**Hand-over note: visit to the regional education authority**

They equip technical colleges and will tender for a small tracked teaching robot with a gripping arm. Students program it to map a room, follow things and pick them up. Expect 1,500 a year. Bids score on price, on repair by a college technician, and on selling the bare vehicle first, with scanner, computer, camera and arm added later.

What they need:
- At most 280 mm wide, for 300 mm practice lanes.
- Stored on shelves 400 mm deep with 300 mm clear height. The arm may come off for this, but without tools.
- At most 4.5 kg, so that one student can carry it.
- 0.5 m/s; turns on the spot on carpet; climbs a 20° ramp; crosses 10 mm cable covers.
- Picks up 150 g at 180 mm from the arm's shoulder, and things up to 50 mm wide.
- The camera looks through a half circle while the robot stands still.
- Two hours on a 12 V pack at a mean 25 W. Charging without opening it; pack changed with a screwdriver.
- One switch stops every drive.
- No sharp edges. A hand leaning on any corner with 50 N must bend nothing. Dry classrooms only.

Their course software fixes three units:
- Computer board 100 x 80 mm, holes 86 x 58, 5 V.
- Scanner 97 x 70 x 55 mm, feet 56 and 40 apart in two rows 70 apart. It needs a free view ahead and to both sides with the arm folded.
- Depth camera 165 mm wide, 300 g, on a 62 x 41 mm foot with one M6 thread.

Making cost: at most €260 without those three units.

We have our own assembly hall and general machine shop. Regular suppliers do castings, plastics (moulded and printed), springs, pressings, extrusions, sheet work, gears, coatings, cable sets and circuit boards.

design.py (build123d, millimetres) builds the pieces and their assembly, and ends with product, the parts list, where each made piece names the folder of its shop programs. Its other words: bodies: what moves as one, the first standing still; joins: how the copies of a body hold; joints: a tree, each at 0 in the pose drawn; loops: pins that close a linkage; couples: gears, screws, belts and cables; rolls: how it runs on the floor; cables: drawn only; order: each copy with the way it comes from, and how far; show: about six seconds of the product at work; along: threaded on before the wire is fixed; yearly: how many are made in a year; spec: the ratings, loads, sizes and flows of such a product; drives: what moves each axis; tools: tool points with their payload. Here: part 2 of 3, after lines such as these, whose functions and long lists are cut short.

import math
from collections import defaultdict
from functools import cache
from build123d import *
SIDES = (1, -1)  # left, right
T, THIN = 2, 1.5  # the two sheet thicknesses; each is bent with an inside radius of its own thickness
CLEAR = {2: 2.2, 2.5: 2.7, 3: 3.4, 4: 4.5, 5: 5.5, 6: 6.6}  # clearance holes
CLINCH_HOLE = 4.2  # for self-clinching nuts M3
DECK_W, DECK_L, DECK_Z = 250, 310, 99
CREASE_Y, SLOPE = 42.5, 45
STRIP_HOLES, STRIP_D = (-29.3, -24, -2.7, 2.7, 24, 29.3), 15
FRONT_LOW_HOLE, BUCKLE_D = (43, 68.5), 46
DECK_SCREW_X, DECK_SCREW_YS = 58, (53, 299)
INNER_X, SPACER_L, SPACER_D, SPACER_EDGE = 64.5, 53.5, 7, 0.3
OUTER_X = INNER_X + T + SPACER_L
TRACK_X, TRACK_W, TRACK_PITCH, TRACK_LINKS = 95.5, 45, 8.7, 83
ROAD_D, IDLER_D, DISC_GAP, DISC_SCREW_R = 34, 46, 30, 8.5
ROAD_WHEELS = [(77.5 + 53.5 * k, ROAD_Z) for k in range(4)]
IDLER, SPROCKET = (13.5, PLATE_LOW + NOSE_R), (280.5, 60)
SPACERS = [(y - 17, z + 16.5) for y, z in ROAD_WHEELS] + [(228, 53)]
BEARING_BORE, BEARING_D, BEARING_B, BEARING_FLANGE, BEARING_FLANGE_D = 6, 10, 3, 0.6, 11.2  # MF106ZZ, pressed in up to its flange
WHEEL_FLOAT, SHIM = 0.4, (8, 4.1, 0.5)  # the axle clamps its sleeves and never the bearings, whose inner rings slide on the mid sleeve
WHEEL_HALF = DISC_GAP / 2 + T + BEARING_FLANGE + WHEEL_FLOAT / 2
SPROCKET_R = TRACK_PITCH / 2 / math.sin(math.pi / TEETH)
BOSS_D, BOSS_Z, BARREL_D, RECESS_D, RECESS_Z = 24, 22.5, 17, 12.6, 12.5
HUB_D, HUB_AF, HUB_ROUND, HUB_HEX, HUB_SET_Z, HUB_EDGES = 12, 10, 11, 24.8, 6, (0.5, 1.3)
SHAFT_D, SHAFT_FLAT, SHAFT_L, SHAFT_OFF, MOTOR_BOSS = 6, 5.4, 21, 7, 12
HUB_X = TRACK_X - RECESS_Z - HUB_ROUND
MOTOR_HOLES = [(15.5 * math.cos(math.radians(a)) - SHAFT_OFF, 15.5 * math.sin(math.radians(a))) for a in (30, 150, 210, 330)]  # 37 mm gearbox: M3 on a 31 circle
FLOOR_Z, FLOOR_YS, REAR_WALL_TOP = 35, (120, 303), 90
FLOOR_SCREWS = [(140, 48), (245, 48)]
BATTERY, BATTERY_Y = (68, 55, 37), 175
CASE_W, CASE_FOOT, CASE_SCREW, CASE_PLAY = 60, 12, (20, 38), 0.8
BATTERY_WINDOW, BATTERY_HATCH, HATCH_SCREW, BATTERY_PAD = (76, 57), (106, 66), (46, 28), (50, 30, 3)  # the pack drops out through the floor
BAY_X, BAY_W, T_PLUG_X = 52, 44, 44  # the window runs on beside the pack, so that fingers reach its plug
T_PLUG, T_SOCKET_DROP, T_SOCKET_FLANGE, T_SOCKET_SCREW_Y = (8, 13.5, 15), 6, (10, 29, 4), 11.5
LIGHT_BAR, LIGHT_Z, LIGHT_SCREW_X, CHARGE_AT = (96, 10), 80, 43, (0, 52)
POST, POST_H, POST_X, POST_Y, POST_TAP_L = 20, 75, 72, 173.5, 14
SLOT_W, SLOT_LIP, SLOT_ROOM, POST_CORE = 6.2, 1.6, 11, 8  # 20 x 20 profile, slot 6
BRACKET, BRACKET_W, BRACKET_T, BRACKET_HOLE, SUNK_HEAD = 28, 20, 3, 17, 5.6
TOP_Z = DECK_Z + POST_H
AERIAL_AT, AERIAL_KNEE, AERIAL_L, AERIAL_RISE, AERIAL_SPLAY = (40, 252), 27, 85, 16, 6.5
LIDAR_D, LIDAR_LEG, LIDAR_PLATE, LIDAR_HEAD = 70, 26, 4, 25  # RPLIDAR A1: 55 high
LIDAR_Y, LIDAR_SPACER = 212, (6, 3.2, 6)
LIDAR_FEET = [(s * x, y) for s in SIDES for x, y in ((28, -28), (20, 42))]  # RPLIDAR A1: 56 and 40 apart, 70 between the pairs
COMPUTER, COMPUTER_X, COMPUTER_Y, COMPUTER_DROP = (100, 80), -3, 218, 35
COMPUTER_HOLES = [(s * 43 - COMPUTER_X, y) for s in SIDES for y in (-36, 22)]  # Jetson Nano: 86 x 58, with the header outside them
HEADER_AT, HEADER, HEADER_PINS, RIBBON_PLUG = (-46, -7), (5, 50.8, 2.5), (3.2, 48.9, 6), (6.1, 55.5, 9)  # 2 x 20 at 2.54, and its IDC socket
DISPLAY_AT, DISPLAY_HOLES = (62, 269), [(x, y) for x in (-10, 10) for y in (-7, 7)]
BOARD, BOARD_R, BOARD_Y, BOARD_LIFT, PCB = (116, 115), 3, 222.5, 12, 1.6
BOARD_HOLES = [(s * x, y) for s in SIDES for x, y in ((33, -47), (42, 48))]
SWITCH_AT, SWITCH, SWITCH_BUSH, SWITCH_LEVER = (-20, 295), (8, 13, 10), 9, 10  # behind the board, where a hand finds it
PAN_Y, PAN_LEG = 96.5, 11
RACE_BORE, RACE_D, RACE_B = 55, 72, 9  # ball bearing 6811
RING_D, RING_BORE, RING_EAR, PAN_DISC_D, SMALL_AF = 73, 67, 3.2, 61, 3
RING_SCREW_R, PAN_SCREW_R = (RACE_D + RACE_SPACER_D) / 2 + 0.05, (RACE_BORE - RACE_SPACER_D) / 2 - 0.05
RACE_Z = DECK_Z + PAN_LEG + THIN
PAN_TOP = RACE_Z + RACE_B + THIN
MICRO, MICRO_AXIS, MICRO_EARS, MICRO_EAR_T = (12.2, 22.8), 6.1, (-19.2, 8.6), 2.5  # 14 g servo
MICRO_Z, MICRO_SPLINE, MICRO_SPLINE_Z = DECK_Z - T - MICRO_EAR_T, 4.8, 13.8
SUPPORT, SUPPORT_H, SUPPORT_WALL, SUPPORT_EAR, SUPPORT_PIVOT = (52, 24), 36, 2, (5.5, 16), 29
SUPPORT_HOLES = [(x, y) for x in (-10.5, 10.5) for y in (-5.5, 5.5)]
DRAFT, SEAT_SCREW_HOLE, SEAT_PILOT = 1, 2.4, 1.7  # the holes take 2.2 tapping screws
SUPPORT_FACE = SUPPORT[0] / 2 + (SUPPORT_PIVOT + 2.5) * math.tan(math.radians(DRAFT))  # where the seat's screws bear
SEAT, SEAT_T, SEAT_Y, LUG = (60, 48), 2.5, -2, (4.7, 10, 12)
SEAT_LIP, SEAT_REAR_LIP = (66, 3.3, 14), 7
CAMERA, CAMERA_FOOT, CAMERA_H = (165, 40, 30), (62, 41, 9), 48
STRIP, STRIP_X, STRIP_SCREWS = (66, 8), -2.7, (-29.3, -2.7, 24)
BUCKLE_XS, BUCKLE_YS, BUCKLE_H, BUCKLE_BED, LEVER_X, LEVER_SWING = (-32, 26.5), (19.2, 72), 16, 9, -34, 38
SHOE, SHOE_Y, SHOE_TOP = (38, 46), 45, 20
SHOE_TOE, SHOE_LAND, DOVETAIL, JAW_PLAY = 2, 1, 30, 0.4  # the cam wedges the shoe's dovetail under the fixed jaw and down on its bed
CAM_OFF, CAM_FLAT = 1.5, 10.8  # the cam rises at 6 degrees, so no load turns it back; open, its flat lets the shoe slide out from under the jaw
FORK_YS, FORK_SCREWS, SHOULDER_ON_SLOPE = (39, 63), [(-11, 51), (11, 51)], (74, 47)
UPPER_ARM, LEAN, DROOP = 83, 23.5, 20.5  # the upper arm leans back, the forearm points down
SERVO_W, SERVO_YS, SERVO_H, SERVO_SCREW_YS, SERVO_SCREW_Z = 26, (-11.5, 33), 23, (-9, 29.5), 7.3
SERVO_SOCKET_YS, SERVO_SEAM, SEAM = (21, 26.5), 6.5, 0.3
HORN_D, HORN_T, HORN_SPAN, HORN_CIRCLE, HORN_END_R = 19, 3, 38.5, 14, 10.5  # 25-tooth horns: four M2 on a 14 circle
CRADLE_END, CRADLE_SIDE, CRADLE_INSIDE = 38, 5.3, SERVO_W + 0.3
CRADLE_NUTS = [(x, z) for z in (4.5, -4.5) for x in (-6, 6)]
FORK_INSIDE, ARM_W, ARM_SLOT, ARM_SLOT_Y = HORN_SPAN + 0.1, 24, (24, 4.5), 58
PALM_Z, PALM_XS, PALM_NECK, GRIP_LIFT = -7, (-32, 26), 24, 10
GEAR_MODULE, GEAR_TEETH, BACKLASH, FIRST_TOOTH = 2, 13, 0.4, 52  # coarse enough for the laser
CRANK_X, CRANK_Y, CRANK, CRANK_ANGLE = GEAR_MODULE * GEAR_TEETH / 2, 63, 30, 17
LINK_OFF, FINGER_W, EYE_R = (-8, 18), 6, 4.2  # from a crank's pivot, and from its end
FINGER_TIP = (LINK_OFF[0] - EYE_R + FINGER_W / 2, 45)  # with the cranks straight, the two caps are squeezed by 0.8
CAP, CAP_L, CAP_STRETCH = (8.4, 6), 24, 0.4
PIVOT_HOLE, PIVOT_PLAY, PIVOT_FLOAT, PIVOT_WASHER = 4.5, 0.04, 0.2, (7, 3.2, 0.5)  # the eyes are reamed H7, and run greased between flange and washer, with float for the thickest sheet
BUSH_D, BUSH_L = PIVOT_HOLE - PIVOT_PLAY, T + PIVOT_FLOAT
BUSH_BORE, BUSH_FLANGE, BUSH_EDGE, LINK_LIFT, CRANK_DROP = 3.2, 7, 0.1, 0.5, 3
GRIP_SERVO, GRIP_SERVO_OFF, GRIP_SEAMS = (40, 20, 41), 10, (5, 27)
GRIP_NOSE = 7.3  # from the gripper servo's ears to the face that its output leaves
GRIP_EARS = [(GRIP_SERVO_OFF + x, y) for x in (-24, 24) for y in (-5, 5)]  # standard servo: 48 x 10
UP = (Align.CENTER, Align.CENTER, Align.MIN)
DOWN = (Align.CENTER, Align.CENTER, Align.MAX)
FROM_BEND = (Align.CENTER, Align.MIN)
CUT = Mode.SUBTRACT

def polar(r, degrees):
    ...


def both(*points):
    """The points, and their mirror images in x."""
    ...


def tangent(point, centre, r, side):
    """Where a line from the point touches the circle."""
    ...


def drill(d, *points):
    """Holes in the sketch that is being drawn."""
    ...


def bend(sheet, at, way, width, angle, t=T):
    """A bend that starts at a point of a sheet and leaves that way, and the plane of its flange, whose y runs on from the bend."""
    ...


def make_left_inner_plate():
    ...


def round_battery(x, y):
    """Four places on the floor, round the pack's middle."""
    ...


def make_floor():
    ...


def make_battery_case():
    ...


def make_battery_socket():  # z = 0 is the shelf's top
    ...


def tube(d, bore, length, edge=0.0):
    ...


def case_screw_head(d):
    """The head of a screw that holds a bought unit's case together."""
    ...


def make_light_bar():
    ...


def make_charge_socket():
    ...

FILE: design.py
def seat_lip(side, wide, high):
    """A lip that keeps the camera's foot from turning, with its draft, before its ends are rounded."""
    with BuildPart(mode=Mode.PRIVATE) as lip:
        for z, thick in ((0, SEAT_LIP[1]), (high, SEAT_LIP[1] - 0.5)):
            with BuildSketch(Plane.XY.offset(z)):
                with Locations((0, SEAT_Y + side * (SEAT[1] - SEAT_LIP[1]) / 2)):
                    Rectangle(wide, thick)
        loft(ruled=True)
    return lip.part


def seat_moulding():
    inside = SUPPORT[0] / 2 - SUPPORT_WALL + SUPPORT_H * math.tan(math.radians(DRAFT)) - 0.05
    wide, _, high = SEAT_LIP
    front, rear = seat_lip(-1, wide, high), seat_lip(1, SEAT[0], SEAT_REAR_LIP)
    with BuildPart() as seat:
        add([front, rear])
        with BuildSketch(Plane.XZ):
            SlotOverall(wide, high, align=FROM_BEND)
        extrude(amount=SEAT[1], both=True, mode=Mode.INTERSECT)
        with Locations((0, SEAT_Y + SEAT_LIP[1] / 4)):
            Box(SEAT[0], SEAT[1] - SEAT_LIP[1] / 2, SEAT_T, align=UP)
        with BuildSketch():
            with Locations(*both((inside - LUG[0] / 2, 0))):
                Rectangle(*LUG[:2])
        extrude(amount=-LUG[2], taper=DRAFT)
        with Locations((0, SEAT_Y)):
            Cylinder(CLEAR[6] / 2, SEAT_T, align=UP, mode=CUT)
    return seat.part


@cache
def make_camera_seat():
    moulding = seat_moulding()
    with BuildPart() as seat:
        add(moulding)
        with Locations((0, 0, SUPPORT_PIVOT - SUPPORT_H)):
            Cylinder(SEAT_PILOT / 2, 2 * SUPPORT[0], rotation=(0, 90, 0), mode=CUT)
    return seat.part


@cache
def make_camera():
    wide, deep, high = CAMERA
    front = Plane((0, -deep / 2 - 1, CAMERA_H - high / 2), (1, 0, 0), (0, -1, 0))
    with BuildPart() as camera:
        with BuildSketch(front):
            SlotOverall(wide, high)
        extrude(amount=-deep)
        fillet(camera.faces().sort_by(Axis.Y)[-1].edges(), 4)
        fillet(camera.faces().sort_by(Axis.Y)[0].edges(), 1)
        with BuildSketch(front):
            SlotOverall(wide - 5, high - 5)
        extrude(amount=-1.2, mode=CUT)
        with BuildSketch(front):  # projector, colour lens, infrared lens, range sensor and microphones
            with Locations((-39, 0), (12, 0), (39, 0)):
                Circle(7)
            with Locations((-25, 5), (-25, -5)):
                Circle(2.2)
            with Locations(*both((66, 0))):
                Circle(0.8)
        extrude(amount=-3.5, mode=CUT)
        with BuildSketch(front.offset(-3.5)):
            with Locations((-39, 0), (12, 0), (39, 0)):
                Circle(3.5)
        extrude(amount=1)
        with BuildSketch():
            RectangleRounded(*CAMERA_FOOT[:2], 8)
        extrude(amount=CAMERA_FOOT[2])
        with BuildSketch():
            RectangleRounded(46, 26, 6)
        extrude(amount=CAMERA_H - high + 1)
        Cylinder(3, 8, align=UP, mode=CUT)
    return camera.part


# ---------------------------------------------------------------- arm

@cache
def make_buckle_strip():
    """Lies along the buckle's upper edge, and keeps it from turning on its one screw."""
    with BuildPart() as strip:
        with BuildSketch() as outline:
            with Locations((STRIP_X, STRIP_D)):
                Rectangle(*STRIP)
                with Locations(*both((STRIP[0] / 2 - 1.75, STRIP[1] / 2))):
                    Rectangle(3.5, STRIP[1])
            fillet(outline.vertices().group_by(Axis.Y)[0], 3)
            fillet(outline.vertices().group_by(Axis.Y)[-1], 1)
            drill(CLEAR[2.5], *[(x, STRIP_D) for x in STRIP_SCREWS])
        extrude(amount=T)
    return strip.part


def dovetail(inward):
    """The point of the shoe's bevel that lies so far in from its toe, as (x, z)."""
    return SHOE[0] / 2 + SHOE_TOE - inward, BUCKLE_BED + SHOE_LAND + inward / math.tan(math.radians(DOVETAIL))


@cache
def make_buckle():
    (toe, lip), jaw = dovetail(0), dovetail(SHOE_TOE - JAW_PLAY)
    with BuildPart() as buckle:
        with BuildSketch():
            with Locations((sum(BUCKLE_XS) / 2, sum(BUCKLE_YS) / 2)):
                RectangleRounded(BUCKLE_XS[1] - BUCKLE_XS[0], BUCKLE_YS[1] - BUCKLE_YS[0], 4)
            with Locations((LEVER_X, BUCKLE_D)):
                Circle(13)
        extrude(amount=BUCKLE_H)
        with BuildSketch(Plane.XZ.offset(-SHOE_Y)):  # bed and fixed jaw; toward the lever the bed is wider by the shoe's toe
            Polygon((-toe - SHOE_TOE, BUCKLE_BED), dovetail(-SHOE_LAND * math.tan(math.radians(DOVETAIL))), jaw, (jaw[0], BUCKLE_H), (-toe - SHOE_TOE, BUCKLE_H), align=None)
        extrude(amount=SHOE[1] / 2 + 0.1, both=True, mode=CUT)
        with Locations((-SHOE[0] / 2, BUCKLE_D, lip)):
            Box(40, 60, BUCKLE_H, align=(Align.MAX, Align.CENTER, Align.MIN), mode=CUT)
        with Locations((LEVER_X, BUCKLE_D)):
            Cylinder(2.5, SHOE_TOP + 0.1, align=UP)
            with Locations((0, 0, SHOE_TOP + 0.1)):
                Cylinder(4, 1.2, align=UP)
        with Locations((0, BUCKLE_D)):
            Cylinder(3, BUCKLE_BED, align=UP, mode=CUT)
    return buckle.part


@cache
def make_buckle_lever():
    """Drawn shut: its eccentric cone bears on the shoe's bevel."""
    (toe, lip), (neck, top) = dovetail(0), dovetail(SHOE_TOE - JAW_PLAY)
    small, cam = -LEVER_X - toe, -LEVER_X - neck
    with BuildPart() as lever:
        with BuildSketch() as outline:
            with Locations((0, -CAM_OFF)):
                Circle(cam)
            with Locations(polar(CAM_FLAT, LEVER_SWING)):  # the flat that comes round and lets the shoe go
                with Locations(Rot(0, 0, LEVER_SWING)):
                    Rectangle(cam, 2 * cam, align=(Align.MIN, Align.CENTER), mode=CUT)
            with BuildLine():
                Line((2, -9), (-5, -42))
                Line((-5, -42), (-10, -42))
                RadiusArc((-10, -42), (-cam, -CAM_OFF), 120)
                Line((-cam, -CAM_OFF), (2, -9))
            make_face()
            fillet(outline.vertices().group_by(Axis.Y)[0], 2)
            Circle(2.55, mode=CUT)
        extrude(amount=SHOE_TOP - lip)
        chamfer(lever.faces().sort_by(Axis.Z)[-1].outer_wire().edges(), 0.8)
        with BuildSketch(Plane.XZ.offset(CAM_OFF)):
            Polygon((small, 0), (cam + 1, 0), (cam + 1, top - lip), (cam, top - lip), align=None)
        revolve(axis=Axis((0, -CAM_OFF, 0), (0, 0, 1)), mode=CUT)
    return lever.part


@cache
def make_buckle_shoe():
    half = [(dovetail(0)[0], BUCKLE_BED), dovetail(0), dovetail(SHOE_TOE), (SHOE[0] / 2, SHOE_TOP)]
    with BuildPart() as shoe:
        with BuildSketch(Plane.XZ.offset(-SHOE_Y)):
            Polygon(*half, *[(-x, z) for x, z in half[::-1]], align=None)
        extrude(amount=SHOE[1] / 2, both=True)
        with BuildSketch(Plane.XY.offset(SHOE_TOP)):  # ribbed pad
            with Locations((0, 30)), GridLocations(0, 2, 1, 7):
                Rectangle(SHOE[0] - 5, 0.8)
        extrude(amount=-0.5, mode=CUT)
        with Locations(*[(x, y, SHOE_TOP) for x, y in FORK_SCREWS]):
            Cylinder(2, 8, align=DOWN, mode=CUT)
    return shoe.part


def horn_leg(low, high, axis):
    """A leg that tapers from its bend to the round end that is screwed to a servo's horn."""
    Polygon((low, 0), (high, 0), tangent((high, 0), axis, HORN_END_R, 1), axis, tangent((low, 0), axis, HORN_END_R, -1), align=None)
    with Locations(axis):
        Circle(HORN_END_R)
        Circle(3, mode=CUT)
        with PolarLocations(HORN_CIRCLE / 2, 4):
            Circle(CLEAR[2] / 2, mode=CUT)


@cache
def make_base_fork():
    middle, wide = sum(FORK_YS) / 2, FORK_YS[1] - FORK_YS[0]
    with BuildPart() as fork:
        with BuildSketch():
            with Locations((0, middle)):
                Rectangle(FORK_INSIDE - 2 * T, wide)
            drill(CLEAR[4], *FORK_SCREWS)
        extrude(amount=T)
        for s in SIDES:
            round_part, leg = bend(Plane.XY, (s * (FORK_INSIDE / 2 - T), middle), (s, 0), wide, 90)
            add(round_part)
            with BuildSketch(leg):
                horn_leg(-wide / 2, wide / 2, (s * (middle - SHOULDER_ON_SLOPE[0]), SHOULDER_ON_SLOPE[1] - SHOE_TOP - 2 * T))
            extrude(amount=T)
    return fork.part


@cache
def make_upper_arm():
    root = CRADLE_END + 2 * T
    with BuildPart() as arm:
        with BuildSketch():
            Rectangle(FORK_INSIDE - 2 * T, ARM_W)
            drill(CLEAR[3], *CRADLE_NUTS)
        extrude(amount=T)
        for s in SIDES:
            round_part, leg = bend(Plane.XY, (s * (FORK_INSIDE / 2 - T), 0), (s, 0), ARM_W, 90)
            add(round_part)
            with BuildSketch(leg):
                horn_leg(-ARM_W / 2, ARM_W / 2, (0, UPPER_ARM - root))
                with Locations(*both((5, ARM_SLOT_Y - root))):
                    SlotOverall(*ARM_SLOT, 90, mode=CUT)
            extrude(amount=T)
    return arm.part


@cache
def make_servo_cradle():
    """Its origin lies over the servo's axis, on the servo's back."""
    half, end, tail = CRADLE_INSIDE / 2 - T, CRADLE_END - 2 * T, SERVO_YS[0] - 1
    top, middle, long = SERVO_H / 2 - T, sum(SERVO_YS) / 2, SERVO_YS[1] - SERVO_YS[0]
    with BuildPart() as cradle:
        with BuildSketch():
            with Locations((0, tail)):
                Rectangle(2 * half, end - tail, align=FROM_BEND)
            with Locations((0, middle + 1)):
                SlotOverall(30, 2.4, 90, mode=CUT)
                RectangleRounded(8, 8, 1, rotation=45, mode=CUT)
                with GridLocations(10, 16, 2, 2):
                    Circle(1.25, mode=CUT)
        extrude(amount=T)
        for s in SIDES:
            round_part, side = bend(Plane.XY, (s * half, middle), (s, 0), long, -90)
            add(round_part)
            with BuildSketch(side) as outline:
                Rectangle(long, CRADLE_SIDE, align=FROM_BEND)
                fillet(outline.vertices().group_by(Axis.Y)[-1], 1.5)
                drill(CLEAR[2], *[(s * (middle - y), top - SERVO_SCREW_Z) for y in SERVO_SCREW_YS])
            extrude(amount=T)
        round_part, face = bend(Plane.XY, (0, end), (0, 1), 2 * half, -90)
        add(round_part)
        with BuildSketch(face) as outline:
            Rectangle(2 * half, top + SERVO_H / 2 - 1, align=FROM_BEND)
            fillet(outline.vertices().group_by(Axis.Y)[-1], 2)
            drill(CLINCH_HOLE, *[(x, top - z) for x, z in CRADLE_NUTS])
        extrude(amount=T)
        round_part, flap = bend(Plane.XY, (0, tail), (0, -1), 2 * half, -90)
        add(round_part)
        with BuildSketch(flap) as outline:
            Rectangle(2 * half, CRADLE_SIDE, align=FROM_BEND)
            fillet(outline.vertices().group_by(Axis.Y)[-1], 1.5)
        extrude(amount=T)
    return cradle.part


@cache
def make_bus_servo():
    with BuildPart() as case:
        with BuildSketch(Plane.YZ):
            with Locations((sum(SERVO_YS) / 2, 0)):
                RectangleRounded(SERVO_YS[1] - SERVO_YS[0], SERVO_H, 2.5)
        extrude(amount=SERVO_W / 2, both=True)
        fillet(case.faces().filter_by(Axis.X).edges(), 2)
        with BuildSketch(*[Plane.YZ.offset(s * SERVO_SEAM) for s in SIDES]):  # seams between the case's three shells
            with Locations((sum(SERVO_YS) / 2, 0)):
                Rectangle(SERVO_YS[1] - SERVO_YS[0], SERVO_H)
                RectangleRounded(SERVO_YS[1] - SERVO_YS[0] - 2 * SEAM, SERVO_H - 2 * SEAM, 2.5 - SEAM, mode=CUT)
        extrude(amount=SEAM / 2, both=True, mode=CUT)
        Cylinder(3.05, SERVO_W, rotation=(0, 90, 0), mode=CUT)
        with Locations(*[(s * SERVO_W / 2, y, z * SERVO_SCREW_Z) for s in SIDES for y in SERVO_SCREW_YS for z in SIDES]):
            Cylinder(1, 10, rotation=(0, 90, 0), mode=CUT)
        with Locations(*[(-SERVO_W / 2, y, -1) for y in SERVO_SOCKET_YS]):  # bus in, bus out
            Box(10, 4.5, 8.5, mode=CUT)
    return case.part


@cache
def make_bus_servo_horns():
    with BuildPart() as horns:
        Cylinder(3, HORN_SPAN)
        for s in SIDES:
            with BuildSketch(Plane.XY.offset(s * (HORN_SPAN - HORN_T) / 2)):
                Circle(HORN_D / 2)
                with PolarLocations(HORN_CIRCLE / 2, 4):
                    Circle(1, mode=CUT)
            extrude(amount=HORN_T / 2, both=True)
            with Locations((0, 0, s * (SERVO_W / 2 + 1.6))):
                Cylinder(3.8, 3)
            with Locations((0, 0, s * HORN_SPAN / 2)):  # the horn's centre screw lies sunk
                Cylinder(3, 3, mode=CUT)
                with Locations((0, 0, -s)):
                    Cylinder(2.5, 1.8)
    return horns.part


@cache
def make_palm():
    root, tongue = CRADLE_END + 2 * T, CRANK_Y + LINK_OFF[1]
    edge = lambda x: [(math.copysign(PALM_NECK / 2, x), root), (math.copysign(PALM_NECK / 2, x), root + 4), (x, CRANK_Y - 13), (x, CRANK_Y + 11), (math.copysign(10.5, x), tongue - 3), (math.copysign(10.5, x), tongue + 5)]
    with BuildPart() as palm:
        with BuildSketch() as outline:
            Polygon(*edge(PALM_XS[1]), *edge(PALM_XS[0])[::-1], align=None)
            fillet([v for v in outline.vertices() if v.Y > root + 1], 3)
            drill(HORN_D + 1, (-CRANK_X, CRANK_Y))
            drill(CLEAR[3], *[(x - CRANK_X, CRANK_Y + y) for x, y in GRIP_EARS])
            drill(BUSH_BORE, (CRANK_X, CRANK_Y), *both((CRANK_X + LINK_OFF[0], tongue)))
        extrude(amount=T)
        round_part, flange = bend(Plane.XY, (0, root), (0, -1), PALM_NECK, 90)
        add(round_part)
        with BuildSketch(flange) as outline:
            Rectangle(PALM_NECK, 13, align=FROM_BEND)
            fillet(outline.vertices().group_by(Axis.Y)[-1], 3)
            drill(CLEAR[3], *[(x, z - PALM_Z - 2 * T) for x, z in CRADLE_NUTS[:2]])
        extrude(amount=T)
    return palm.part


def crank_outline(first_tooth, count):
    """A crank along x, with a sector of involute teeth that begins at that angle."""
    pitch_r = GEAR_MODULE * GEAR_TEETH / 2
    base, root, tip = pitch_r * math.cos(math.radians(20)), pitch_r - 1.25 * GEAR_MODULE, pitch_r + 0.9 * GEAR_MODULE
    involute = lambda r: math.degrees(math.tan(math.acos(base / r)) - math.acos(base / r))
    half = lambda r: 90 / GEAR_TEETH - math.degrees(BACKLASH / 4 / pitch_r) + involute(pitch_r) - involute(r)
    with BuildSketch(mode=Mode.PRIVATE) as tooth:
        with BuildLine():
            for s in SIDES:
                ThreePointArc(*[polar(r, s * half(r)) for r in (base, (base + tip) / 2, tip)])
                Line(polar(root - 1, s * half(base)), polar(base, s * half(base)))
            Line(*[polar(tip, s * half(tip)) for s in SIDES])
            Line(*[polar(root - 1, s * half(base)) for s in SIDES])
        make_face()
    Circle(root)
    with Locations(*[Rot(0, 0, first_tooth + k * 360 / GEAR_TEETH) for k in range(count)]):
        add(tooth.sketch)
    with Locations((CRANK / 2, 0)):
        SlotCenterToCenter(CRANK, 2 * EYE_R)
    drill(PIVOT_HOLE, (0, 0), (CRANK, 0))


@cache
def make_drive_crank():
    with BuildPart() as crank:
        with BuildSketch():
            crank_outline(FIRST_TOOTH, 7)
            with PolarLocations(HORN_CIRCLE / 2, 4, 45):
                Circle(CLEAR[2] / 2, mode=CUT)
            Circle(2.8, mode=CUT)
        extrude(amount=T)
    return crank.part


@cache
def make_idle_crank():
    with BuildPart() as crank:
        with BuildSketch():
            crank_outline(FIRST_TOOTH + 180 / GEAR_TEETH, 6)
        extrude(amount=T)
    return crank.part


@cache
def make_finger_link():
    with BuildPart() as link:
        with BuildSketch():
            with Locations((0, CRANK / 2)):
                Rectangle(FINGER_W, CRANK)
            with Locations((0, 0), (0, CRANK)):
                Circle(EYE_R)
            drill(PIVOT_HOLE, (0, 0), (0, CRANK))
        extrude(amount=T)
    return link.part


@cache
def make_finger():
    heel = Vector(LINK_OFF)
    with BuildPart() as finger:
        with BuildSketch() as outline:
            with Locations(heel / 2):
                SlotCenterToCenter(heel.length, 2 * EYE_R, math.degrees(math.atan2(heel.Y, heel.X)))
            with Locations((FINGER_TIP[0], (FINGER_TIP[1] + heel.Y) / 2)):
                Rectangle(FINGER_W, FINGER_TIP[1] - heel.Y)
            fillet(outline.vertices().group_by(Axis.Y)[-1], 1)
            drill(BUSH_BORE, (0, 0), LINK_OFF)
        extrude(amount=T)
    return finger.part


@cache
def make_finger_cap():  # drawn as it is before it is stretched over the finger
    with BuildPart() as cap:
        with BuildSketch(Plane.XZ.offset(-2)):
            RectangleRounded(*CAP, 2.6)
        extrude(amount=CAP_L)
        fillet(cap.faces().sort_by(Axis.Y)[-1].edges(), 2)
        Box(FINGER_W - CAP_STRETCH, CAP_L, T - CAP_STRETCH, align=(Align.CENTER, Align.MAX, Align.CENTER), mode=CUT)
    return cap.part


def pivot_bush(flange):
    with BuildPart() as bush:
        Cylinder(BUSH_FLANGE / 2, flange, align=UP)
        Cylinder(BUSH_D / 2, flange + BUSH_L, align=UP)
        chamfer(bush.edges().group_by(Axis.Z)[-1], BUSH_EDGE)
        Cylinder(BUSH_BORE / 2, flange + BUSH_L, align=UP, mode=CUT)
    return bush.part


@cache
def make_link_bush():
    return pivot_bush(LINK_LIFT)


@cache
def make_crank_bush():
    return pivot_bush(CRANK_DROP)


@cache
def make_gripper_servo():
    long, wide, high = GRIP_SERVO
    with BuildPart() as case:
        with BuildSketch(Plane.XY.offset(-GRIP_NOSE)):
            with Locations((GRIP_SERVO_OFF, 0)):
                RectangleRounded(long, wide, 2)
        extrude(amount=high)
        chamfer(case.faces().sort_by(Axis.Z)[-1].edges(), 1)
        with BuildSketch(*[Plane.XY.offset(z) for z in GRIP_SEAMS]):
            with Locations((GRIP_SERVO_OFF, 0)):
                Rectangle(long, wide)
                RectangleRounded(long - 2 * SEAM, wide - 2 * SEAM, 2 - SEAM, mode=CUT)
        extrude(amount=SEAM, mode=CUT)
        with BuildSketch():
            with Locations((GRIP_SERVO_OFF, 0)):
                RectangleRounded(long + 15, wide - 2, 2)
            drill(CLEAR[3], *GRIP_EARS)
        extrude(amount=2.5)
        with Locations((0, 0, -GRIP_NOSE)):
            Cylinder(3.05, 6, align=UP, mode=CUT)
        with Locations((0, 0, high - GRIP_NOSE)):
            Box(8.5, 9, 5, align=DOWN, mode=CUT)  # bus socket
            with Locations((GRIP_SERVO_OFF, 0)), GridLocations(long - 6.5, wide - 6.5, 2, 2):
                Cylinder(1.8, 1.5, align=DOWN, mode=CUT)
                with Locations((0, 0, -1.5)):
                    add(case_screw_head(3.2))
    return case.part


@cache
def make_gripper_horn():
    with BuildPart() as horn:
        Cylinder(HORN_D / 2, HORN_T, align=UP)
        Cylinder(4.5, CRANK_DROP + T + GRIP_LIFT - GRIP_NOSE - 0.1, align=UP)
        Cylinder(3, CRANK_DROP + T + GRIP_LIFT - GRIP_NOSE + 5.9, align=UP)
        Cylinder(2.6, 1.6, align=DOWN)
        with PolarLocations(HORN_CIRCLE / 2, 4, 45):
            Cylinder(1, HORN_T, align=UP, mode=CUT)
    return horn.part


# ---------------------------------------------------------------- standard parts

PAN_HEADS = {2: (4, 1.6), 2.2: (4.2, 1.8), 2.5: (5, 2.1), 3: (5.6, 2.4), 4: (8, 3.1), 5: (9.5, 3.7), 6: (12, 4.6)}  # ISO 7045
CAP_HEADS, CAP_KEYS = {2.5: (4.5, 2.5), 3: (5.5, 3), 4: (7, 4)}, {2.5: 2, 3: 2.5, 4: 3, 6: 3}  # ISO 4762; the M6 has a low head
NUTS = {2: (4, 1.6), 2.5: (5, 2), 3: (5.5, 2.4), 4: (7, 3.2), 6: (10, 3.2), 8: (13, 4)}


@cache
def make_screw(m, length):
    d, k = PAN_HEADS[m]
    with BuildPart() as screw:
        with BuildSketch(Plane.XZ):
            with BuildLine():
                Polyline((0.3 * d, k), (0, k), (0, -length), (0.38 * m, -length), (m / 2, 0.12 * m - length), (m / 2, 0), (d / 2, 0), (d / 2, 0.4 * k))
                RadiusArc((d / 2, 0.4 * k), (0.3 * d, k), -0.75 * k)
            make_face()
        revolve(axis=Axis.Z)
        with Locations((0, 0, k)), PolarLocations(0, 2, 0, 180):
            Box(0.52 * d, 0.13 * d, 0.6 * k, align=DOWN, mode=CUT)
    return screw.part


def hexagon(across, height, mode=Mode.ADD, z=0.0):
    """Adds a hexagonal prism to the part that is being built, or cuts a socket."""
    add(Solid.extrude(Face(Wire.make_polygon([(*polar(across / math.sqrt(3), 30 + 60 * k), z) for k in range(6)])), (0, 0, height)), mode=mode)


@cache
def make_cap_screw(m, length, head=None):
    d, k = head or CAP_HEADS[m]
    with BuildPart() as screw:
        Cylinder(d / 2, k, align=UP)
        chamfer(screw.edges().group_by(Axis.Z)[-1], 0.1 * k)
        Cylinder(m / 2, length, align=DOWN)
        chamfer(screw.edges().group_by(Axis.Z)[0], 0.12 * m)
        hexagon(CAP_KEYS[m], -0.55 * m, CUT, k)
    return screw.part


@cache
def make_sunk_screw():
    with BuildPart() as screw:
        Cone(0, SUNK_HEAD / 2, SUNK_HEAD / 2, align=DOWN)
        Cylinder(1.5, 10, align=DOWN)
        with PolarLocations(0, 2, 0, 180):
            Box(3, 0.7, 1, align=DOWN, mode=CUT)
    return screw.part


@cache
def make_set_screw():
    with BuildPart() as screw:
        Cylinder(1.5, 3, align=DOWN)
        chamfer(screw.edges().group_by(Axis.Z)[0], 0.36)
        hexagon(1.5, -1.2, CUT)
    return screw.part


@cache
def make_nut(m, collar=0.0):
    across, high = NUTS[m]
    with BuildPart() as nut:
        hexagon(across, high)
        if collar:
            Cylinder(0.47 * across, high + collar, align=UP)
        Cylinder(m / 2, high + collar, align=UP, mode=CUT)
    return nut.part


@cache
def make_clinch_nut():
    with BuildPart() as nut:
        Cylinder(3.15, 1.5, align=UP)
        Cylinder(CLINCH_HOLE / 2, 0.9, align=DOWN)
        Cylinder(1.5, 4, mode=CUT)
    return nut.part


@cache
def make_slot_nut():
    with BuildPart() as nut:
        Box(10, 5.8, 3.1, align=DOWN)
        chamfer(nut.edges().group_by(Axis.Z)[0].filter_by(Axis.Y), 1.5)
        Box(5.8, 5.8, 1.3, align=UP)
        Cylinder(2.5, 8, mode=CUT)
    return nut.part


@cache
def make_large_washer():
    return tube(12, 4.3, 1)


@cache
def make_bracket_washer():
    return tube(9, 3.2, 0.8)


@cache
def make_axle_shim():
    return tube(*SHIM)


@cache
def make_pivot_washer():
    return tube(*PIVOT_WASHER)


@cache
def make_standoff(m, length, across):
    with BuildPart() as standoff:
        hexagon(across, length)
        Cylinder(m / 2, min(3.2 * m, length / 2), align=UP, mode=CUT)
        with Locations((0, 0, length)):
            Cylinder(m / 2, min(3.2 * m, length / 2), align=DOWN, mode=CUT)
    return standoff.part


STANDOFFS = {"Wheel standoff": (2.5, DISC_GAP, 4), "Board standoff": (3, BOARD_LIFT, 4.7), "Gripper standoff": (3, GRIP_LIFT, 4.7),
             "Computer standoff": (2.5, COMPUTER_DROP, 4), "Turntable leg": (2, PAN_LEG, SMALL_AF)}

# ---------------------------------------------------------------- where each copy goes, and in what order

places, bodies, joins, joints, couples, drives, loops = defaultdict(list), defaultdict(list, hull=[]), [], [], [], [], []
FLIP = Rot(180, 0, 0)


def copy(piece, place, body="hull"):
    places[piece].append(place)
    bodies[body].append(name := f"{piece}-{len(places[piece])}")
    return name


def point(place, *local):
    return [round(v, 3) for v in (place * Pos(*local)).position] if local else [round(v, 3) for v in place.position]


def way(place, local=(0, 0, 1)):
    return [round(v, 6) for v in (place * Pos(local)).position - place.position]


def put(names, place=None, travel=40):
    """A step of the assembly: the copies come down the z axis of that place."""
    return {"put": names if isinstance(names, list) else [names], **({"from": way(place), "travel": travel} if place else {})}


def fit(piece, spots, body="hull", travel=20):
    """Copies that each come down their own z axis, in one step."""
    return put([copy(piece, spot, body) for spot in spots], spots[0], travel)


def screws(m, length, spots, body="hull", kind="Screw"):
    return fit(f"{kind} M{m}x{length}", spots, body, length + 6)


def clinch(sheet, spots, body="hull"):
    step = fit("Clinch nut", spots, body, 5)
    joins.extend([nut, sheet, "press"] for nut in step["put"])
    return step


def group(name, steps, place, travel):
    """Built aside, then brought in as one."""
    return [{"group": name, "steps": steps}, put("@" + name, place, travel)]


def hinge(name, on, place, moves=None, **more):
    joints.append({"name": name, "type": "hinge", "on": on, "moves": moves or name, "at": point(place), "axis": way(place), **more})


def across(x, y, z, side=1):
    """A place whose z axis points out of that side of the robot, and whose x axis points to the rear."""
    return Plane((side * x, y, z), (0, 1, 0), (side, 0, 0)).location


def wheel(name, disc, at, side):
    """Two discs on three standoffs, each on a flanged bearing, with a sleeve through both bearings. Returns the steps and the discs."""
    middle = across(TRACK_X, *at, side)
    hinge(name, "hull", across(TRACK_X * side, *at))
    bolts = [Pos(*polar(DISC_SCREW_R, 120 * k)) for k in range(3)]
    turned = middle * Rot(0, 0, -side * 100)
    steps = [put([copy("Wheel standoff", turned * bolt * Pos(0, 0, -DISC_GAP / 2), name) for bolt in bolts])]
    discs = []
    for face in (turned * FLIP, turned):
        outside = face * Pos(0, 0, DISC_GAP / 2 + T)
        discs.append(plate := copy(disc, face * Pos(0, 0, DISC_GAP / 2), name))
        rings = [copy("Wheel bearing outer", outside, name), copy("Wheel bearing inner", outside * Pos(0, 0, BEARING_FLANGE - BEARING_B))]
        joins.append([rings[0], plate, "press"])
        if face is turned:
            steps.append(fit("Mid sleeve", [middle * Pos(0, 0, -WHEEL_HALF)], travel=40))
        steps += [*group(plate.lower(), [put(plate), put(rings, face, 10)], face, 10), screws(2.5, 6, [outside * bolt for bolt in bolts], name, "Cap screw")]
    return steps, discs

def running_gear(side, hand):
    """One side of the hull. It is built aside and screwed to the floor; then come outer plate, idler and track."""
    at = lambda x, spot: across(x, *spot, side)
    plate = copy(f"{hand.title()} inner plate", across(side * INNER_X, 0, 0))
    drive, motor_place = f"{hand} sprocket", at(INNER_X, SPROCKET)
    motor = [copy("Gear motor", motor_place), copy("Motor shaft", motor_place, drive)]
    hub, centre = at(HUB_X, SPROCKET), at(TRACK_X, SPROCKET)
    halves = [copy("Sprocket half", centre * turn, drive) for turn in (FLIP, Location())]
    hinge(drive, "hull", across(side * TRACK_X, *SPROCKET))
    drives.append({"joint": drive, "by": motor, "rated": 0.64, "peak": 0.81, "speed": 1230})
    track = copy("Track", Pos(side * TRACK_X, 0, 0))
    steps = [put(plate), clinch(plate, [Pos(side * DECK_SCREW_X, y, DECK_Z - 2 * T) * FLIP for y in DECK_SCREW_YS]),
             put(motor, motor_place * FLIP), screws(3, 5, [motor_place * Pos(x, y, T) for x, y in MOTOR_HOLES]),
             fit("Hub", [hub], drive), fit("Set screw", [hub * Pos(SHAFT_FLAT, 0, HUB_SET_Z) * Rot(0, 90, 0)], drive, 8),
             *[put(half, centre, 45) for half in halves],
             fit("Large washer", [centre * Pos(0, 0, RECESS_Z)], drive), screws(4, 8, [centre * Pos(0, 0, RECESS_Z + 1)], drive),
             fit("Plate spacer", [at(INNER_X + T, spot) for spot in SPACERS]), screws(4, 8, [at(INNER_X, spot) * FLIP for spot in SPACERS])]
    for k, spot in enumerate(ROAD_WHEELS, 1):
        name = f"{hand} road wheel {k}"
        parts, _ = wheel(name, "Road disc", spot, side)
        parts += [fit("Axle shim", [at(TRACK_X + WHEEL_HALF, spot)]), fit("Axle bolt", [at(TRACK_X + WHEEL_HALF + SHIM[2], spot)], travel=65),
                  put(copy("Inner sleeve", at(INNER_X + T, spot)), centre * FLIP, 25)]
        steps += [*group(name, parts, centre, 20), fit("Large washer", [at(INNER_X, spot) * FLIP], travel=15), fit("Lock nut M4", [at(INNER_X - 1, spot) * FLIP], travel=15)]
    parts, discs = wheel(f"{hand} idler", "Idler disc", IDLER, side)
    outer = [put(copy("Outer plate", across(side * (OUTER_X + T / 2) - T / 2, 0, 0))), fit("Idler bolt", [at(OUTER_X + T, IDLER)], travel=70),
             put(copy("Outer sleeve", at(OUTER_X, IDLER) * FLIP), centre * FLIP, 70), *group(f"{hand} idler", parts, centre * FLIP, 70),
             put(copy("Inner sleeve", at(INNER_X + T, IDLER)), centre * FLIP, 25)]
    couples.extend({"follows": f"{hand} idler", "drive": drive, "between": [disc, half], "belt": track} for disc, half in zip(discs, halves))
    return [*group(f"{hand} side", steps, centre, 70), screws(3, 6, [at(INNER_X + T, spot) for spot in FLOOR_SCREWS]),
            *group(f"{hand} outer plate", outer, centre, 70), fit("Lock nut M4", [at(INNER_X, IDLER) * FLIP], travel=10),
            screws(4, 8, [at(OUTER_X + T, spot) for spot in SPACERS]), {"put": [track], "in_place": "threaded"}]


def floor_steps():
    floor = copy("Floor", Pos(0, 0, FLOOR_Z))
    rear = lambda x, z, out=0: Plane((x, FLOOR_YS[1] + 2 * T + out, z), (1, 0, 0), (0, 1, 0)).location
    feet, case = round_battery(*CASE_SCREW), Pos(0, BATTERY_Y, FLOOR_Z + T + BATTERY[2])
    shelf = case * Pos(T_PLUG_X, 0)
    socket = [fit("Battery case", [case]), fit("Battery socket", [shelf * Pos(0, 0, THIN)]), screws(2.5, 6, [shelf * Pos(0, s * T_SOCKET_SCREW_Y) * FLIP for s in SIDES])]
    return [put(floor), clinch(floor, [Pos(x, y, FLOOR_Z) * FLIP for x, y in feet]), clinch(floor, [Pos(x, y, FLOOR_Z + T) for x, y in round_battery(*HATCH_SCREW)]),
            *[clinch(floor, [across(INNER_X - T, *spot, s) * FLIP for spot in FLOOR_SCREWS]) for s in SIDES],
            clinch(floor, [rear(s * LIGHT_SCREW_X, LIGHT_Z, -T) * FLIP for s in SIDES]),
            fit("Light bar", [rear(0, LIGHT_Z)]), screws(3, 6, [rear(s * LIGHT_SCREW_X, LIGHT_Z, PCB) for s in SIDES]),
            fit("Charge socket", [rear(*CHARGE_AT)]), fit("Socket nut", [rear(*CHARGE_AT, -T) * FLIP]),
            *group("battery case", socket, case, 45), screws(3, 6, [Pos(x, y, FLOOR_Z + T + THIN) for x, y in feet])]


def battery_steps():
    """The pack is plugged in and goes in last, from below, as it does when it is changed."""
    below = Pos(0, BATTERY_Y, FLOOR_Z - T)
    hatch, pad = copy("Battery hatch", below), copy("Battery pad", below * Pos(0, 0, T))
    plug = copy("Battery plug", places["Battery socket"][0] * Pos(0, 0, -T_SOCKET_DROP))
    joins.extend([[pad, hatch, "glue"], [plug, "Battery socket-1", "press"]])
    return [put(plug, FLIP, 80), put(copy("Battery", below * Pos(0, 0, 2 * T)), FLIP, 80), *group("hatch", [put(hatch), put(pad, below, 10)], FLIP, 40),
            screws(3, 6, [Pos(x, y, FLOOR_Z - T) * FLIP for x, y in round_battery(*HATCH_SCREW)])]


SLOPE_FRAME = Pos(0, CREASE_Y, DECK_Z) * Rot(SLOPE, 0, 0) * Rot(0, 0, 180)  # y down the front plate, z out of it
SHOULDER = Pos(point(SLOPE_FRAME, 0, *SHOULDER_ON_SLOPE))
UPPER_FRAME = SHOULDER * Rot(-90 - LEAN, 0, 0) * Rot(0, 0, 180)
ELBOW = Pos(point(UPPER_FRAME, 0, UPPER_ARM, 0))
FORE_FRAME = ELBOW * Rot(DROOP, 0, 0) * Rot(0, 0, 180)
PAN = Pos(0, PAN_Y, 0)


def ring_of(r, z, start=45):
    """Four places round the turntable's axis."""
    return [PAN * Rot(0, 0, start + 90 * k) * Pos(r, 0, z) for k in range(4)]


def turntable_steps():
    servo = [copy("Pan servo", PAN * Pos(0, 0, MICRO_Z)), copy("Pan spline", PAN * Pos(0, 0, MICRO_Z), "camera")]
    low = RACE_Z - THIN
    horn = copy("Pan horn", PAN * Pos(0, 0, low), "camera")
    joins.append([horn, servo[1], "press"])  # pushed on a spline, whose teeth aren't drawn
    hinge("pan", "hull", PAN * Pos(0, 0, RACE_Z), "camera", range=[-90, 90])
    drives.append({"joint": "pan", "by": servo, "rated": 0.06, "peak": 0.18, "speed": 600})  # a servo is rated at a third of its stall torque
    cover = copy("Upper disc", PAN * Pos(0, 0, PAN_TOP - THIN), "camera")
    lower = [fit("Lower disc", [PAN * Pos(0, 0, low)], "camera"), put(horn, FLIP, 10), screws(2, 5, ring_of(HORN_CIRCLE / 2, RACE_Z), "camera")]
    rotor = [put(cover), clinch(cover, [PAN * Pos(x, y, PAN_TOP - THIN) * FLIP for x, y in SUPPORT_HOLES], "camera"), screws(2, 16, ring_of(PAN_SCREW_R, PAN_TOP), "camera"),
             fit("Race standoff", [spot * FLIP for spot in ring_of(PAN_SCREW_R, RACE_Z + RACE_B)], "camera"),
             put([copy("Race outer", PAN * Pos(0, 0, RACE_Z)), copy("Race inner", PAN * Pos(0, 0, RACE_Z), "camera")], FLIP, 20),
             *group("lower disc", lower, FLIP, 15), fit("Nut M2", [spot * FLIP for spot in ring_of(PAN_SCREW_R, low)], "camera", 8)]
    ear_nuts = [put(copy("Nut M2", PAN * Pos(0, y, DECK_Z) * Rot(0, 0, 90)), Rot(0, 90, 0), 50) for y in MICRO_EARS]
    return [fit("Turntable leg", ring_of(RING_SCREW_R, DECK_Z)), screws(2, 6, [spot * FLIP for spot in ring_of(RING_SCREW_R, DECK_Z - T)]),
            fit("Clamp ring", [PAN * Pos(0, 0, low)]), *group("turntable", rotor, PAN, 25), fit("Race standoff", ring_of(RING_SCREW_R, RACE_Z)),
            fit("Clamp ring", [PAN * Pos(0, 0, PAN_TOP - THIN)]), screws(2, 16, ring_of(RING_SCREW_R, PAN_TOP)),
            put(servo, FLIP, 25), *ear_nuts, screws(2, 8, [PAN * Pos(0, y, MICRO_Z) * FLIP for y in MICRO_EARS])]


def deck_steps():
    under = lambda x, y: Pos(x, y, DECK_Z - T) * FLIP
    board = Pos(0, BOARD_Y, DECK_Z + BOARD_LIFT)
    lever = SLOPE_FRAME * Pos(LEVER_X, BUCKLE_D, BUCKLE_BED + SHOE_LAND)
    buckle = [copy("Buckle", SLOPE_FRAME), copy("Buckle lever", lever, "lever"), copy("Buckle shoe", SLOPE_FRAME)]
    hinge("buckle", "hull", lever * FLIP, "lever", range=[0, LEVER_SWING], holds_by=buckle[:2])  # the buckle's own spring drives the cam home
    return [fit("Deck", [Pos(0, 0, DECK_Z - T)]),
            put(copy("Power switch", Pos(*SWITCH_AT, DECK_Z - T)), FLIP, 25), fit("Switch nut", [Pos(*SWITCH_AT, DECK_Z)]), *turntable_steps(),
            fit("Post", [Pos(x, y, DECK_Z) for x, y in both((POST_X, POST_Y))]), fit("Post screw", [under(x, y) for x, y in both((POST_X, POST_Y))]),
            fit("Board standoff", [Pos(x, BOARD_Y + y, DECK_Z) for x, y in BOARD_HOLES]), screws(3, 6, [under(x, BOARD_Y + y) for x, y in BOARD_HOLES]),
            fit("Controller board", [board], travel=90), screws(3, 6, [board * Pos(x, y, PCB) for x, y in BOARD_HOLES]),
            fit("Buckle strip", [SLOPE_FRAME]), screws(2.5, 8, [SLOPE_FRAME * Pos(x, STRIP_D, T) for x in STRIP_SCREWS]),
            fit("Nut M2.5", [SLOPE_FRAME * Pos(x, STRIP_D, -T) * FLIP for x in STRIP_SCREWS]),
            put(buckle, SLOPE_FRAME), screws(6, 10, [SLOPE_FRAME * Pos(0, BUCKLE_D, -T) * FLIP])]


LIDAR_AT = Pos(0, LIDAR_Y, TOP_Z + T + LIDAR_SPACER[2])
COMPUTER_AT = Pos(COMPUTER_X, COMPUTER_Y, TOP_Z - COMPUTER_DROP)


def lidar_deck_steps():
    head = LIDAR_AT * Pos(0, 0, LIDAR_LEG + LIDAR_PLATE)
    lidar = [copy("Lidar", LIDAR_AT), copy("Lidar head", head, "lidar head")]
    hinge("lidar", "hull", head, "lidar head")
    drives.append({"joint": "lidar", "by": lidar, "rated": 0.005, "peak": 0.015, "speed": 3600})
    corners = [Pos(x, y + POST / 2, TOP_Z) for x, y in both((POST_X, POST_Y))]
    slots = [corner * Pos(0, 0, -BRACKET_HOLE) * Rot(-90, 0, 0) for corner in corners]
    under = [corner * Pos(0, BRACKET_HOLE, -BRACKET_T) * FLIP for corner in corners]
    display = Pos(*DISPLAY_AT, TOP_Z)
    feet = [Pos(x, LIDAR_Y + y, TOP_Z) for x, y in LIDAR_FEET]
    computer, plug = copy("Computer", COMPUTER_AT), copy("Ribbon plug", COMPUTER_AT * Pos(*HEADER_AT, HEADER[2]))
    joins.append([plug, computer, "press"])
    return [fit("Lidar deck", [Pos(0, 0, TOP_Z)]), fit("Lidar spacer", [foot * Pos(0, 0, T) for foot in feet]), put(lidar, LIDAR_AT), screws(2.5, 14, [foot * FLIP for foot in feet]),
            fit("Aerial", [Pos(s * AERIAL_AT[0], AERIAL_AT[1], TOP_Z + T) * Rot(0, 0, -s * AERIAL_SPLAY) for s in SIDES]), fit("Aerial nut", [Pos(x, y, TOP_Z) * FLIP for x, y in both(AERIAL_AT)]),
            put([copy("Corner bracket", corner) for corner in corners], FLIP), fit("Sunk screw", [corner * Pos(0, BRACKET_HOLE, T) for corner in corners]),
            fit("Bracket washer", under, travel=8), fit("Lock nut M3", [spot * Pos(0, 0, 0.8) for spot in under], travel=8),
            screws(5, 8, [slot * Pos(0, 0, BRACKET_T) for slot in slots]), put([copy("Slot nut", slot * Pos(0, 0, -SLOT_LIP)) for slot in slots], slots[0] * FLIP, 8),
            put(copy("Display", display), FLIP), screws(2, 6, [display * Pos(x, y, T) for x, y in DISPLAY_HOLES]),
            put([copy("Computer standoff", COMPUTER_AT * Pos(x, y)) for x, y in COMPUTER_HOLES], FLIP), screws(2.5, 6, [COMPUTER_AT * Pos(x, y, COMPUTER_DROP + T) for x, y in COMPUTER_HOLES]),
            *group("computer", [put(computer), put(plug, COMPUTER_AT, 15)], FLIP, 40), screws(2.5, 6, [COMPUTER_AT * Pos(x, y, -PCB) * FLIP for x, y in COMPUTER_HOLES])]


CAMERA_AT = PAN * Pos(0, SEAT_Y, PAN_TOP + SUPPORT_H + SEAT_T)


def camera_steps():
    support = PAN * Pos(0, 0, PAN_TOP)
    head = [fit("Camera seat", [support * Pos(0, 0, SUPPORT_H)], "camera"), fit("Camera", [CAMERA_AT], "camera"), screws(6, 10, [CAMERA_AT * Pos(0, 0, -SEAT_T) * FLIP], "camera")]
    return [fit("Camera support", [support], "camera"), screws(3, 6, [support * Pos(x, y, SUPPORT_WALL) for x, y in SUPPORT_HOLES], "camera"),
            *group("camera", head, PAN, 20), *[fit("Tapping screw", [across(SUPPORT_FACE, PAN_Y, PAN_TOP + SUPPORT_PIVOT, s)], "camera", 12) for s in SIDES]]


def servo_in_cradle(joint, frame, parent, link, nuts, turned, span):
    """A bus servo whose case rides with the link, while its horns are screwed to the fork of the link before it."""
    cradle = copy("Servo cradle", frame * Pos(0, 0, SERVO_H / 2), link)
    axis = Pos(frame.position)
    servo = [copy("Bus servo", frame, link), copy("Bus servo horns", axis * Rot(turned, 0, 0) * Rot(0, 90, 0), parent)]
    hinge(joint, parent, axis * Rot(0, 90, 0), link, range=span)
    drives.append({"joint": joint, "by": servo, "rated": 0.49, "peak": 1.47, "speed": 200})
    steps = [put(cradle), clinch(cradle, [frame * Pos(x, CRADLE_END - T, z) * Rot(90, 0, 0) for x, z in nuts], link), put(servo, frame * FLIP, 30),
             *[screws(2, 6, [frame * Pos(s * (CRADLE_INSIDE / 2 + T), y, SERVO_SCREW_Z) * Rot(0, s * 90, 0) for y in SERVO_SCREW_YS], link) for s in SIDES]]
    horn_screws = [screws(2, 5, [axis * Rot(turned, 0, 0) * Rot(0, s * 90, 0) * Pos(*polar(HORN_CIRCLE / 2, 90 * k), FORK_INSIDE / 2 + T) for k in range(4)], parent) for s in SIDES]
    return steps, horn_screws


def pivot(piece, face, flange, body):
    """A bush and a washer are bolted to a face, and an eye turns between them. Returns the steps before and after the eye goes on."""
    bush, washer = fit(piece, [face], body, 12), fit("Pivot washer", [face * Pos(0, 0, flange + BUSH_L)], body, 8)
    top, behind = face * Pos(0, 0, flange + BUSH_L + PIVOT_WASHER[2]), face * Pos(0, 0, -T) * FLIP
    if piece == "Link bush":
        return [bush], [washer, screws(3, 10, [top], body), fit("Lock nut M3", [behind], body, 7)]
    return [screws(3, 14, [behind], body), bush], [washer, fit("Lock nut M3", [top], body, 8)]


PALM = FORE_FRAME * Pos(0, 0, PALM_Z)
GRIP_SERVO_AT = PALM * Pos(-CRANK_X, CRANK_Y, T + GRIP_LIFT)
SWING = polar(CRANK, CRANK_ANGLE)[::-1]  # a crank's end from its pivot


def gripper_steps():
    ears = [GRIP_SERVO_AT * Pos(x, y) for x, y in GRIP_EARS]
    crank_at = {s: PALM * Pos(s * CRANK_X, CRANK_Y, -CRANK_DROP - T / 2) * Rot(0, 0, 90 - s * CRANK_ANGLE) * Rot(90 - s * 90, 0, 0) * Pos(0, 0, -T / 2) for s in SIDES}
    cranks = {-1: copy("Drive crank", crank_at[-1], "left crank"), 1: copy("Idle crank", crank_at[1], "right crank")}
    horn = crank_at[-1] * FLIP
    servo = [copy("Gripper servo", GRIP_SERVO_AT, "forearm"), copy("Gripper horn", horn, "left crank")]
    hinge("gripper", "forearm", PALM * Pos(-CRANK_X, CRANK_Y), "left crank", range=[-CRANK_ANGLE, 90 - CRANK_ANGLE])
    hinge("right crank", "forearm", PALM * Pos(CRANK_X, CRANK_Y))
    couples.append({"follows": "right crank", "drive": "gripper", "ratio": -1, "between": [cranks[1], cranks[-1]]})
    drives.append({"joint": "gripper", "by": servo, "rated": 0.26, "peak": 0.49, "speed": 300})  # its clutch slips at the peak
    before, after = pivot("Crank bush", PALM * Pos(CRANK_X, CRANK_Y) * FLIP, CRANK_DROP, "forearm")
    steps = [put(copy("Palm", PALM, "forearm"), FORE_FRAME * Rot(-90, 0, 0), 10), screws(3, 6, [FORE_FRAME * Pos(x, CRADLE_END + T, z) * Rot(-90, 0, 0) for x, z in CRADLE_NUTS[:2]], "forearm"),
             fit("Gripper standoff", [ear * Pos(0, 0, -GRIP_LIFT) for ear in ears], "forearm"), screws(3, 6, [ear * Pos(0, 0, -GRIP_LIFT - T) * FLIP for ear in ears], "forearm"),
             *before, put(cranks[1], PALM * FLIP, 10), *after]
    late = []
    for s, hand in ((-1, "left"), (1, "right")):
        heel = PALM * Pos(s * (CRANK_X + SWING[0]), CRANK_Y + SWING[1])
        knuckle, root = heel * Pos(s * LINK_OFF[0], LINK_OFF[1], T), PALM * Pos(s * (CRANK_X + LINK_OFF[0]), CRANK_Y + LINK_OFF[1], T)
        finger, link = f"{hand} finger", f"{hand} link"
        blade = copy("Finger", heel * Pos(0, 0, T / 2) * Rot(0, 90 - s * 90, 0) * Pos(0, 0, -T / 2), finger)
        cap = copy("Finger cap", heel * Pos(s * FINGER_TIP[0], FINGER_TIP[1], T / 2), finger)
        joins.append([cap, blade, "press"])
        bar = copy("Finger link", root * Pos(0, 0, LINK_LIFT) * Rot(0, 0, -s * CRANK_ANGLE), link)
        hinge(finger, f"{hand} crank", heel)
        hinge(link, "forearm", root)
        loops.append({"between": [finger, link], "at": point(knuckle), "axis": way(knuckle)})
        root_bush, root_bolt = pivot("Link bush", root, LINK_LIFT, "forearm")
        end_bush, end_bolt = pivot("Link bush", knuckle, LINK_LIFT, finger)
        heel_bush, heel_nut = pivot("Crank bush", heel * FLIP, CRANK_DROP, finger)
        late += [*group(finger, [put(blade), put(cap, PALM * Rot(-90, 0, 0), 25), *heel_bush], PALM, 12), *heel_nut, *root_bush, *end_bush, put(bar, PALM, 6), *root_bolt, *end_bolt]
    return [*steps, put(servo, PALM, 25), screws(3, 6, [ear * Pos(0, 0, 2.5) for ear in ears], "forearm"), put(cranks[-1], PALM * FLIP, 10),
            screws(2, 5, [crank_at[-1] * Pos(*polar(HORN_CIRCLE / 2, 45 + 90 * k), T) for k in range(4)], "left crank"), *late]


def arm_steps():
    # The servos could turn 300 degrees; the ranges are the controller's, 225 and 240, and it also keeps the gripper off deck and camera.
    upper, shoulder_screws = servo_in_cradle("shoulder", UPPER_FRAME, "hull", "upper arm", CRADLE_NUTS, SLOPE, [-31.5, 193.5])
    fore, elbow_screws = servo_in_cradle("elbow", FORE_FRAME, "upper arm", "forearm", CRADLE_NUTS[:2], -LEAN, [-224, 16])
    end = UPPER_FRAME * Pos(0, CRADLE_END) * Rot(-90, 0, 0)
    upper += [fit("Upper arm", [end], "upper arm"), screws(3, 6, [end * Pos(x, z, T) for x, z in CRADLE_NUTS], "upper arm"),
              *group("forearm", fore + gripper_steps(), FORE_FRAME * Rot(-45, 0, 0), 60), *elbow_screws]
    return [fit("Base fork", [SLOPE_FRAME * Pos(0, 0, SHOE_TOP)]), screws(4, 8, [SLOPE_FRAME * Pos(x, y, SHOE_TOP + T) for x, y in FORK_SCREWS]),
            *group("arm", upper, SLOPE_FRAME, 60), *shoulder_screws]


order = [*floor_steps(), *running_gear(1, "left"), *running_gear(-1, "right"),
          *group("deck", deck_steps(), PAN, 70), screws(3, 6, [Pos(x, y, DECK_Z) for x, y in both(*[(DECK_SCREW_X, y) for y in DECK_SCREW_YS])], kind="Cap screw"),
          *group("lidar deck", lidar_deck_steps(), PAN, 50), screws(6, 12, [Pos(x, y, TOP_Z + T) for x, y in both((POST_X, POST_Y))]), *camera_steps(), *arm_steps(), *battery_steps()]


def cable(d, finish, *stretches):
    """A lead through points that are given body by body: (body, frame, point, point, ...)."""
    spots = [(body, Vector(point(frame, *p))) for body, frame, *points in stretches for p in points]
    ways = [(spots[min(k + 1, len(spots) - 1)][1] - spots[max(k - 1, 0)][1]).normalized() for k in range(len(spots))]
    return {"d": d, "finish": finish, "through": [[body, list(spot), [round(v, 3) for v in heading]] for (body, spot), heading in zip(spots, ways)]}


HULL = ("hull", Location())


def to_shoulder(aside, *from_socket):
    """From a socket on the board, down through the deck and out of the front plate's right opening."""
    return [(*HULL, *from_socket, (-64 - aside, 204, 122), (-63 - aside / 2, 217 + aside, 107), (-53 - aside, 219, 98), (-48 - aside, 205, 85), (-44 - aside, 120, 78), (-38 - aside, 50, 66)),
            ("hull", SLOPE_FRAME, (38.5 + aside / 2, 34 - aside, -10), (38.5 + aside / 2, 34 - aside, 6), (32 + aside / 2, 17 - aside, 14), (0, 12 - aside, 16), (-22 - aside, 20, 28), (-27 - aside, 48, 36), (-27 - aside, 67, 44))]


# Rails. 12 V, 10 A: pack with its protection, T-plugs at the bay and on the board, fuse, and a transistor that the power switch turns on; that switch is the stop,
#   and cuts every drive. The converters take 8 A of it at most, and from 8.9 A on a shunt turns the tracks' current down, so the pack never trips.
#   Track motors: 12 V, 4 A each at stall, from a DRV8874 bridge of 6 A that chops at 4.1 A, through VH contacts of 10 A and 0.75 mm2 cores soldered to the motor's tags;
#     the microcontroller reads each current and stops a blocked track. The same six-wire leads carry 3.3 V and the two encoder channels.
#   7.4 V, 5 A from a step-down converter: shoulder and elbow, 2.5 A each at stall, each on its own lead and XH socket of 3 A, with the serial line.
#   6 V, 3 A from a second converter: the gripper (1.5 A, on a PH socket of 2 A and the same serial line) and the pan servo (timer pin).
#   5 V, 5 A from a third: computer (two XH contacts a pole; the ribbon carries only signals) and light bar; lidar and camera hang on the computer's USB.
#   3.3 V, 0.8 A from a regulator: microcontroller, inertial sensor, encoders, display, keys and lamps.
#   Charger, 12.6 V, 0.8 A: from the rear socket to the board, and through a 2 A fuse and a diode to the pack; the socket is dead without it.
cables = [
    *[cable(3, colour, (*HULL, (34, BATTERY_Y + 4 * y, 60), (38, BATTERY_Y + 4 * y, 50), (42, BATTERY_Y + 3 * y, 42), (T_PLUG_X, BATTERY_Y + 1.3 * y, 45), (T_PLUG_X, BATTERY_Y + y, 53)))
      for colour, y in (("red plastic", -3), ("black plastic", 3))],  # the pack's own lead
    *[cable(3, colour, (*HULL, (T_PLUG_X, 172 + 2 * k, 82), (T_PLUG_X + k, 178 + 2 * k, 88), (48 + k, 226, 86), (54, 248 + k, 97), (64, 252 + k, 106), (70, 258 + k, 122), (64, 265 + 2 * k, 138), (55, 267 + 2 * k, 135), (52.5, 267 + 2 * k, 120)))
      for colour, k in (("red plastic", 0), ("black plastic", 3))],  # from the bay's socket to the board
    cable(2, "black plastic", (*HULL, (0, 295, 52), (0, 286, 54), (0, 278, 70), (12, 262, 86), (28, 256, 98), (31, 268, 104), (32, 284, 108), (32, 286, 122), (32, 279, 128), (32, 276, 119))),  # charging lead
    *[cable(4, "white plastic", (*HULL, (s * 11.4, 259, 60), (s * 14, 246, 64), (s * 36, 240, 84), (s * 53, 238, 98), (s * 64, 238, 107), (s * 67, 239, 124), (s * 59, 239, 134), (s * 51.5, 239, 123))) for s in SIDES],  # motors
    cable(2, "orange plastic", (*HULL, (0, 103, 83), (0, 118, 83), (-20, 175, 86), (-42, 222, 89), (-53, 228, 98), (-63, 228, 107), (-66, 217, 127), (-48, 196, 135), (-40.5, 182, 131), (-39.5, 180, 120))),  # pan servo
    cable(2, "black plastic", (*HULL, (-52, 208, 117), (-54, 210, 127), (-62, 226, 121), (-62, 232, 107), (-52, 233, 98), (-30, 247, 88), (0, 280, 84), (0, 301, 80))),  # light bar
    cable(2, "black plastic", (*HULL, (-20, 295, 83), (-20, 290, 78), (-23, 272, 86), (-28, 256, 98), (-31, 268, 104), (-32, 284, 108), (-32, 286, 122), (-32, 279, 128), (-32, 276, 119))),  # power switch
    cable(2, "black plastic", (*HULL, (5, 205, 119), (8, 208, 127), (40, 228, 130), (58, 252, 140), (62, 266, 158), (62, 269, 170))),  # display
    cable(1, "grey plastic", (*HULL, (-5, 233, 122), (-10, 231, 130), (-50, 215, 133), (-59, 211, 141), (-57, 211, 148), (-52, 211, 148))),  # ribbon
    cable(3, "black plastic", (*HULL, (22, 223, 119), (23, 225, 127), (33, 244, 129), (36, 268, 131), (35, 278, 139), (34, 269, 145), (34, 258, 145))),  # 5 V to the computer
    cable(3, "black rubber", (*HULL, (7, 235, 186), (7, 236, 175), (5, 248, 165), (1, 272, 168), (1, 282, 158), (1, 272, 150), (1, 259, 150))),  # lidar
    *[cable(1.2, "black plastic", (*HULL, (s * 40, 252, 168), (s * 38, 248, 162), (s * 33 + COMPUTER_X, 234, 158), (s * 30 + COMPUTER_X, 225, 146))) for s in SIDES],  # aerials
    cable(3.5, "black rubber", ("camera", CAMERA_AT, (0, 19, 30), (0, 33, 22), (0, 34, 0), (0, 24, -18)),
          (*HULL, (-16, 132, 132), (-18, 150, 122), (0, 157, 116), (16, 162, 124), (19, 178, 130), (28, 215, 128), (24, 266, 127), (19, 284, 138), (19, 273, 150), (19, 259, 150))),  # camera, with a bight for its half turn
    # The arm's leads cross the shoulder on its axis, and loop round the outside of the elbow, so that no pose draws them taut.
    cable(2.5, "black rubber", *to_shoulder(0, (-52, 191, 119), (-55, 193, 128)), ("upper arm", UPPER_FRAME, (-27, 8, -1), (-23, 19, -1), (-12, 21, -1))),  # shoulder
    cable(2.5, "black rubber", *to_shoulder(3, (-44, 191, 119), (-48, 193, 131)), ("upper arm", UPPER_FRAME, (-30, 8, 0), (-28, 48, 6), (-27, 80, 15)),
          ("forearm", FORE_FRAME, (-27, -6, 14), (-27, 16, 12), (-23, 25, 2), (-12, 26.5, -1))),  # elbow
    cable(2.5, "black rubber", *to_shoulder(6, (-44, 172, 119), (-47, 175, 129), (-58, 190, 132)), ("upper arm", UPPER_FRAME, (-33, 8, 0), (-31, 48, 6), (-30, 80, 15)),
          ("forearm", FORE_FRAME, (-30, -6, 14), (-30, 20, 20), (-27, 42, 36), (-21, 55, 48), (-14, 62, 47), (-13, 63, 37))),  # gripper
]


def driven(distance):
    """The robot that far forward, with its sprockets and road wheels turned to suit."""
    turns = {"sprocket": SPROCKET_R, **{f"road wheel {k}": ROAD_D / 2 for k in range(1, len(ROAD_WHEELS) + 1)}}
    return {"roll": distance, **{f"{hand} {name}": round(math.degrees(distance / r)) for hand in ("left", "right") for name, r in turns.items()}}


if __name__ == "__main__":
    assembly = Compound(children=[
        places["Floor"][0] * make_floor(),  # Floor-1
        *[place * make_clinch_nut() for place in places["Clinch nut"]],  # Clinch nut
        places["Light bar"][0] * make_light_bar(),  # Light bar-1
        places["Charge socket"][0] * make_charge_socket(),  # Charge socket-1
        places["Battery case"][0] * make_battery_case(),  # Battery case-1
        places["Battery socket"][0] * make_battery_socket(),  # Battery socket-1
        places["Left inner plate"][0] * make_left_inner_plate(),  # Left inner plate-1
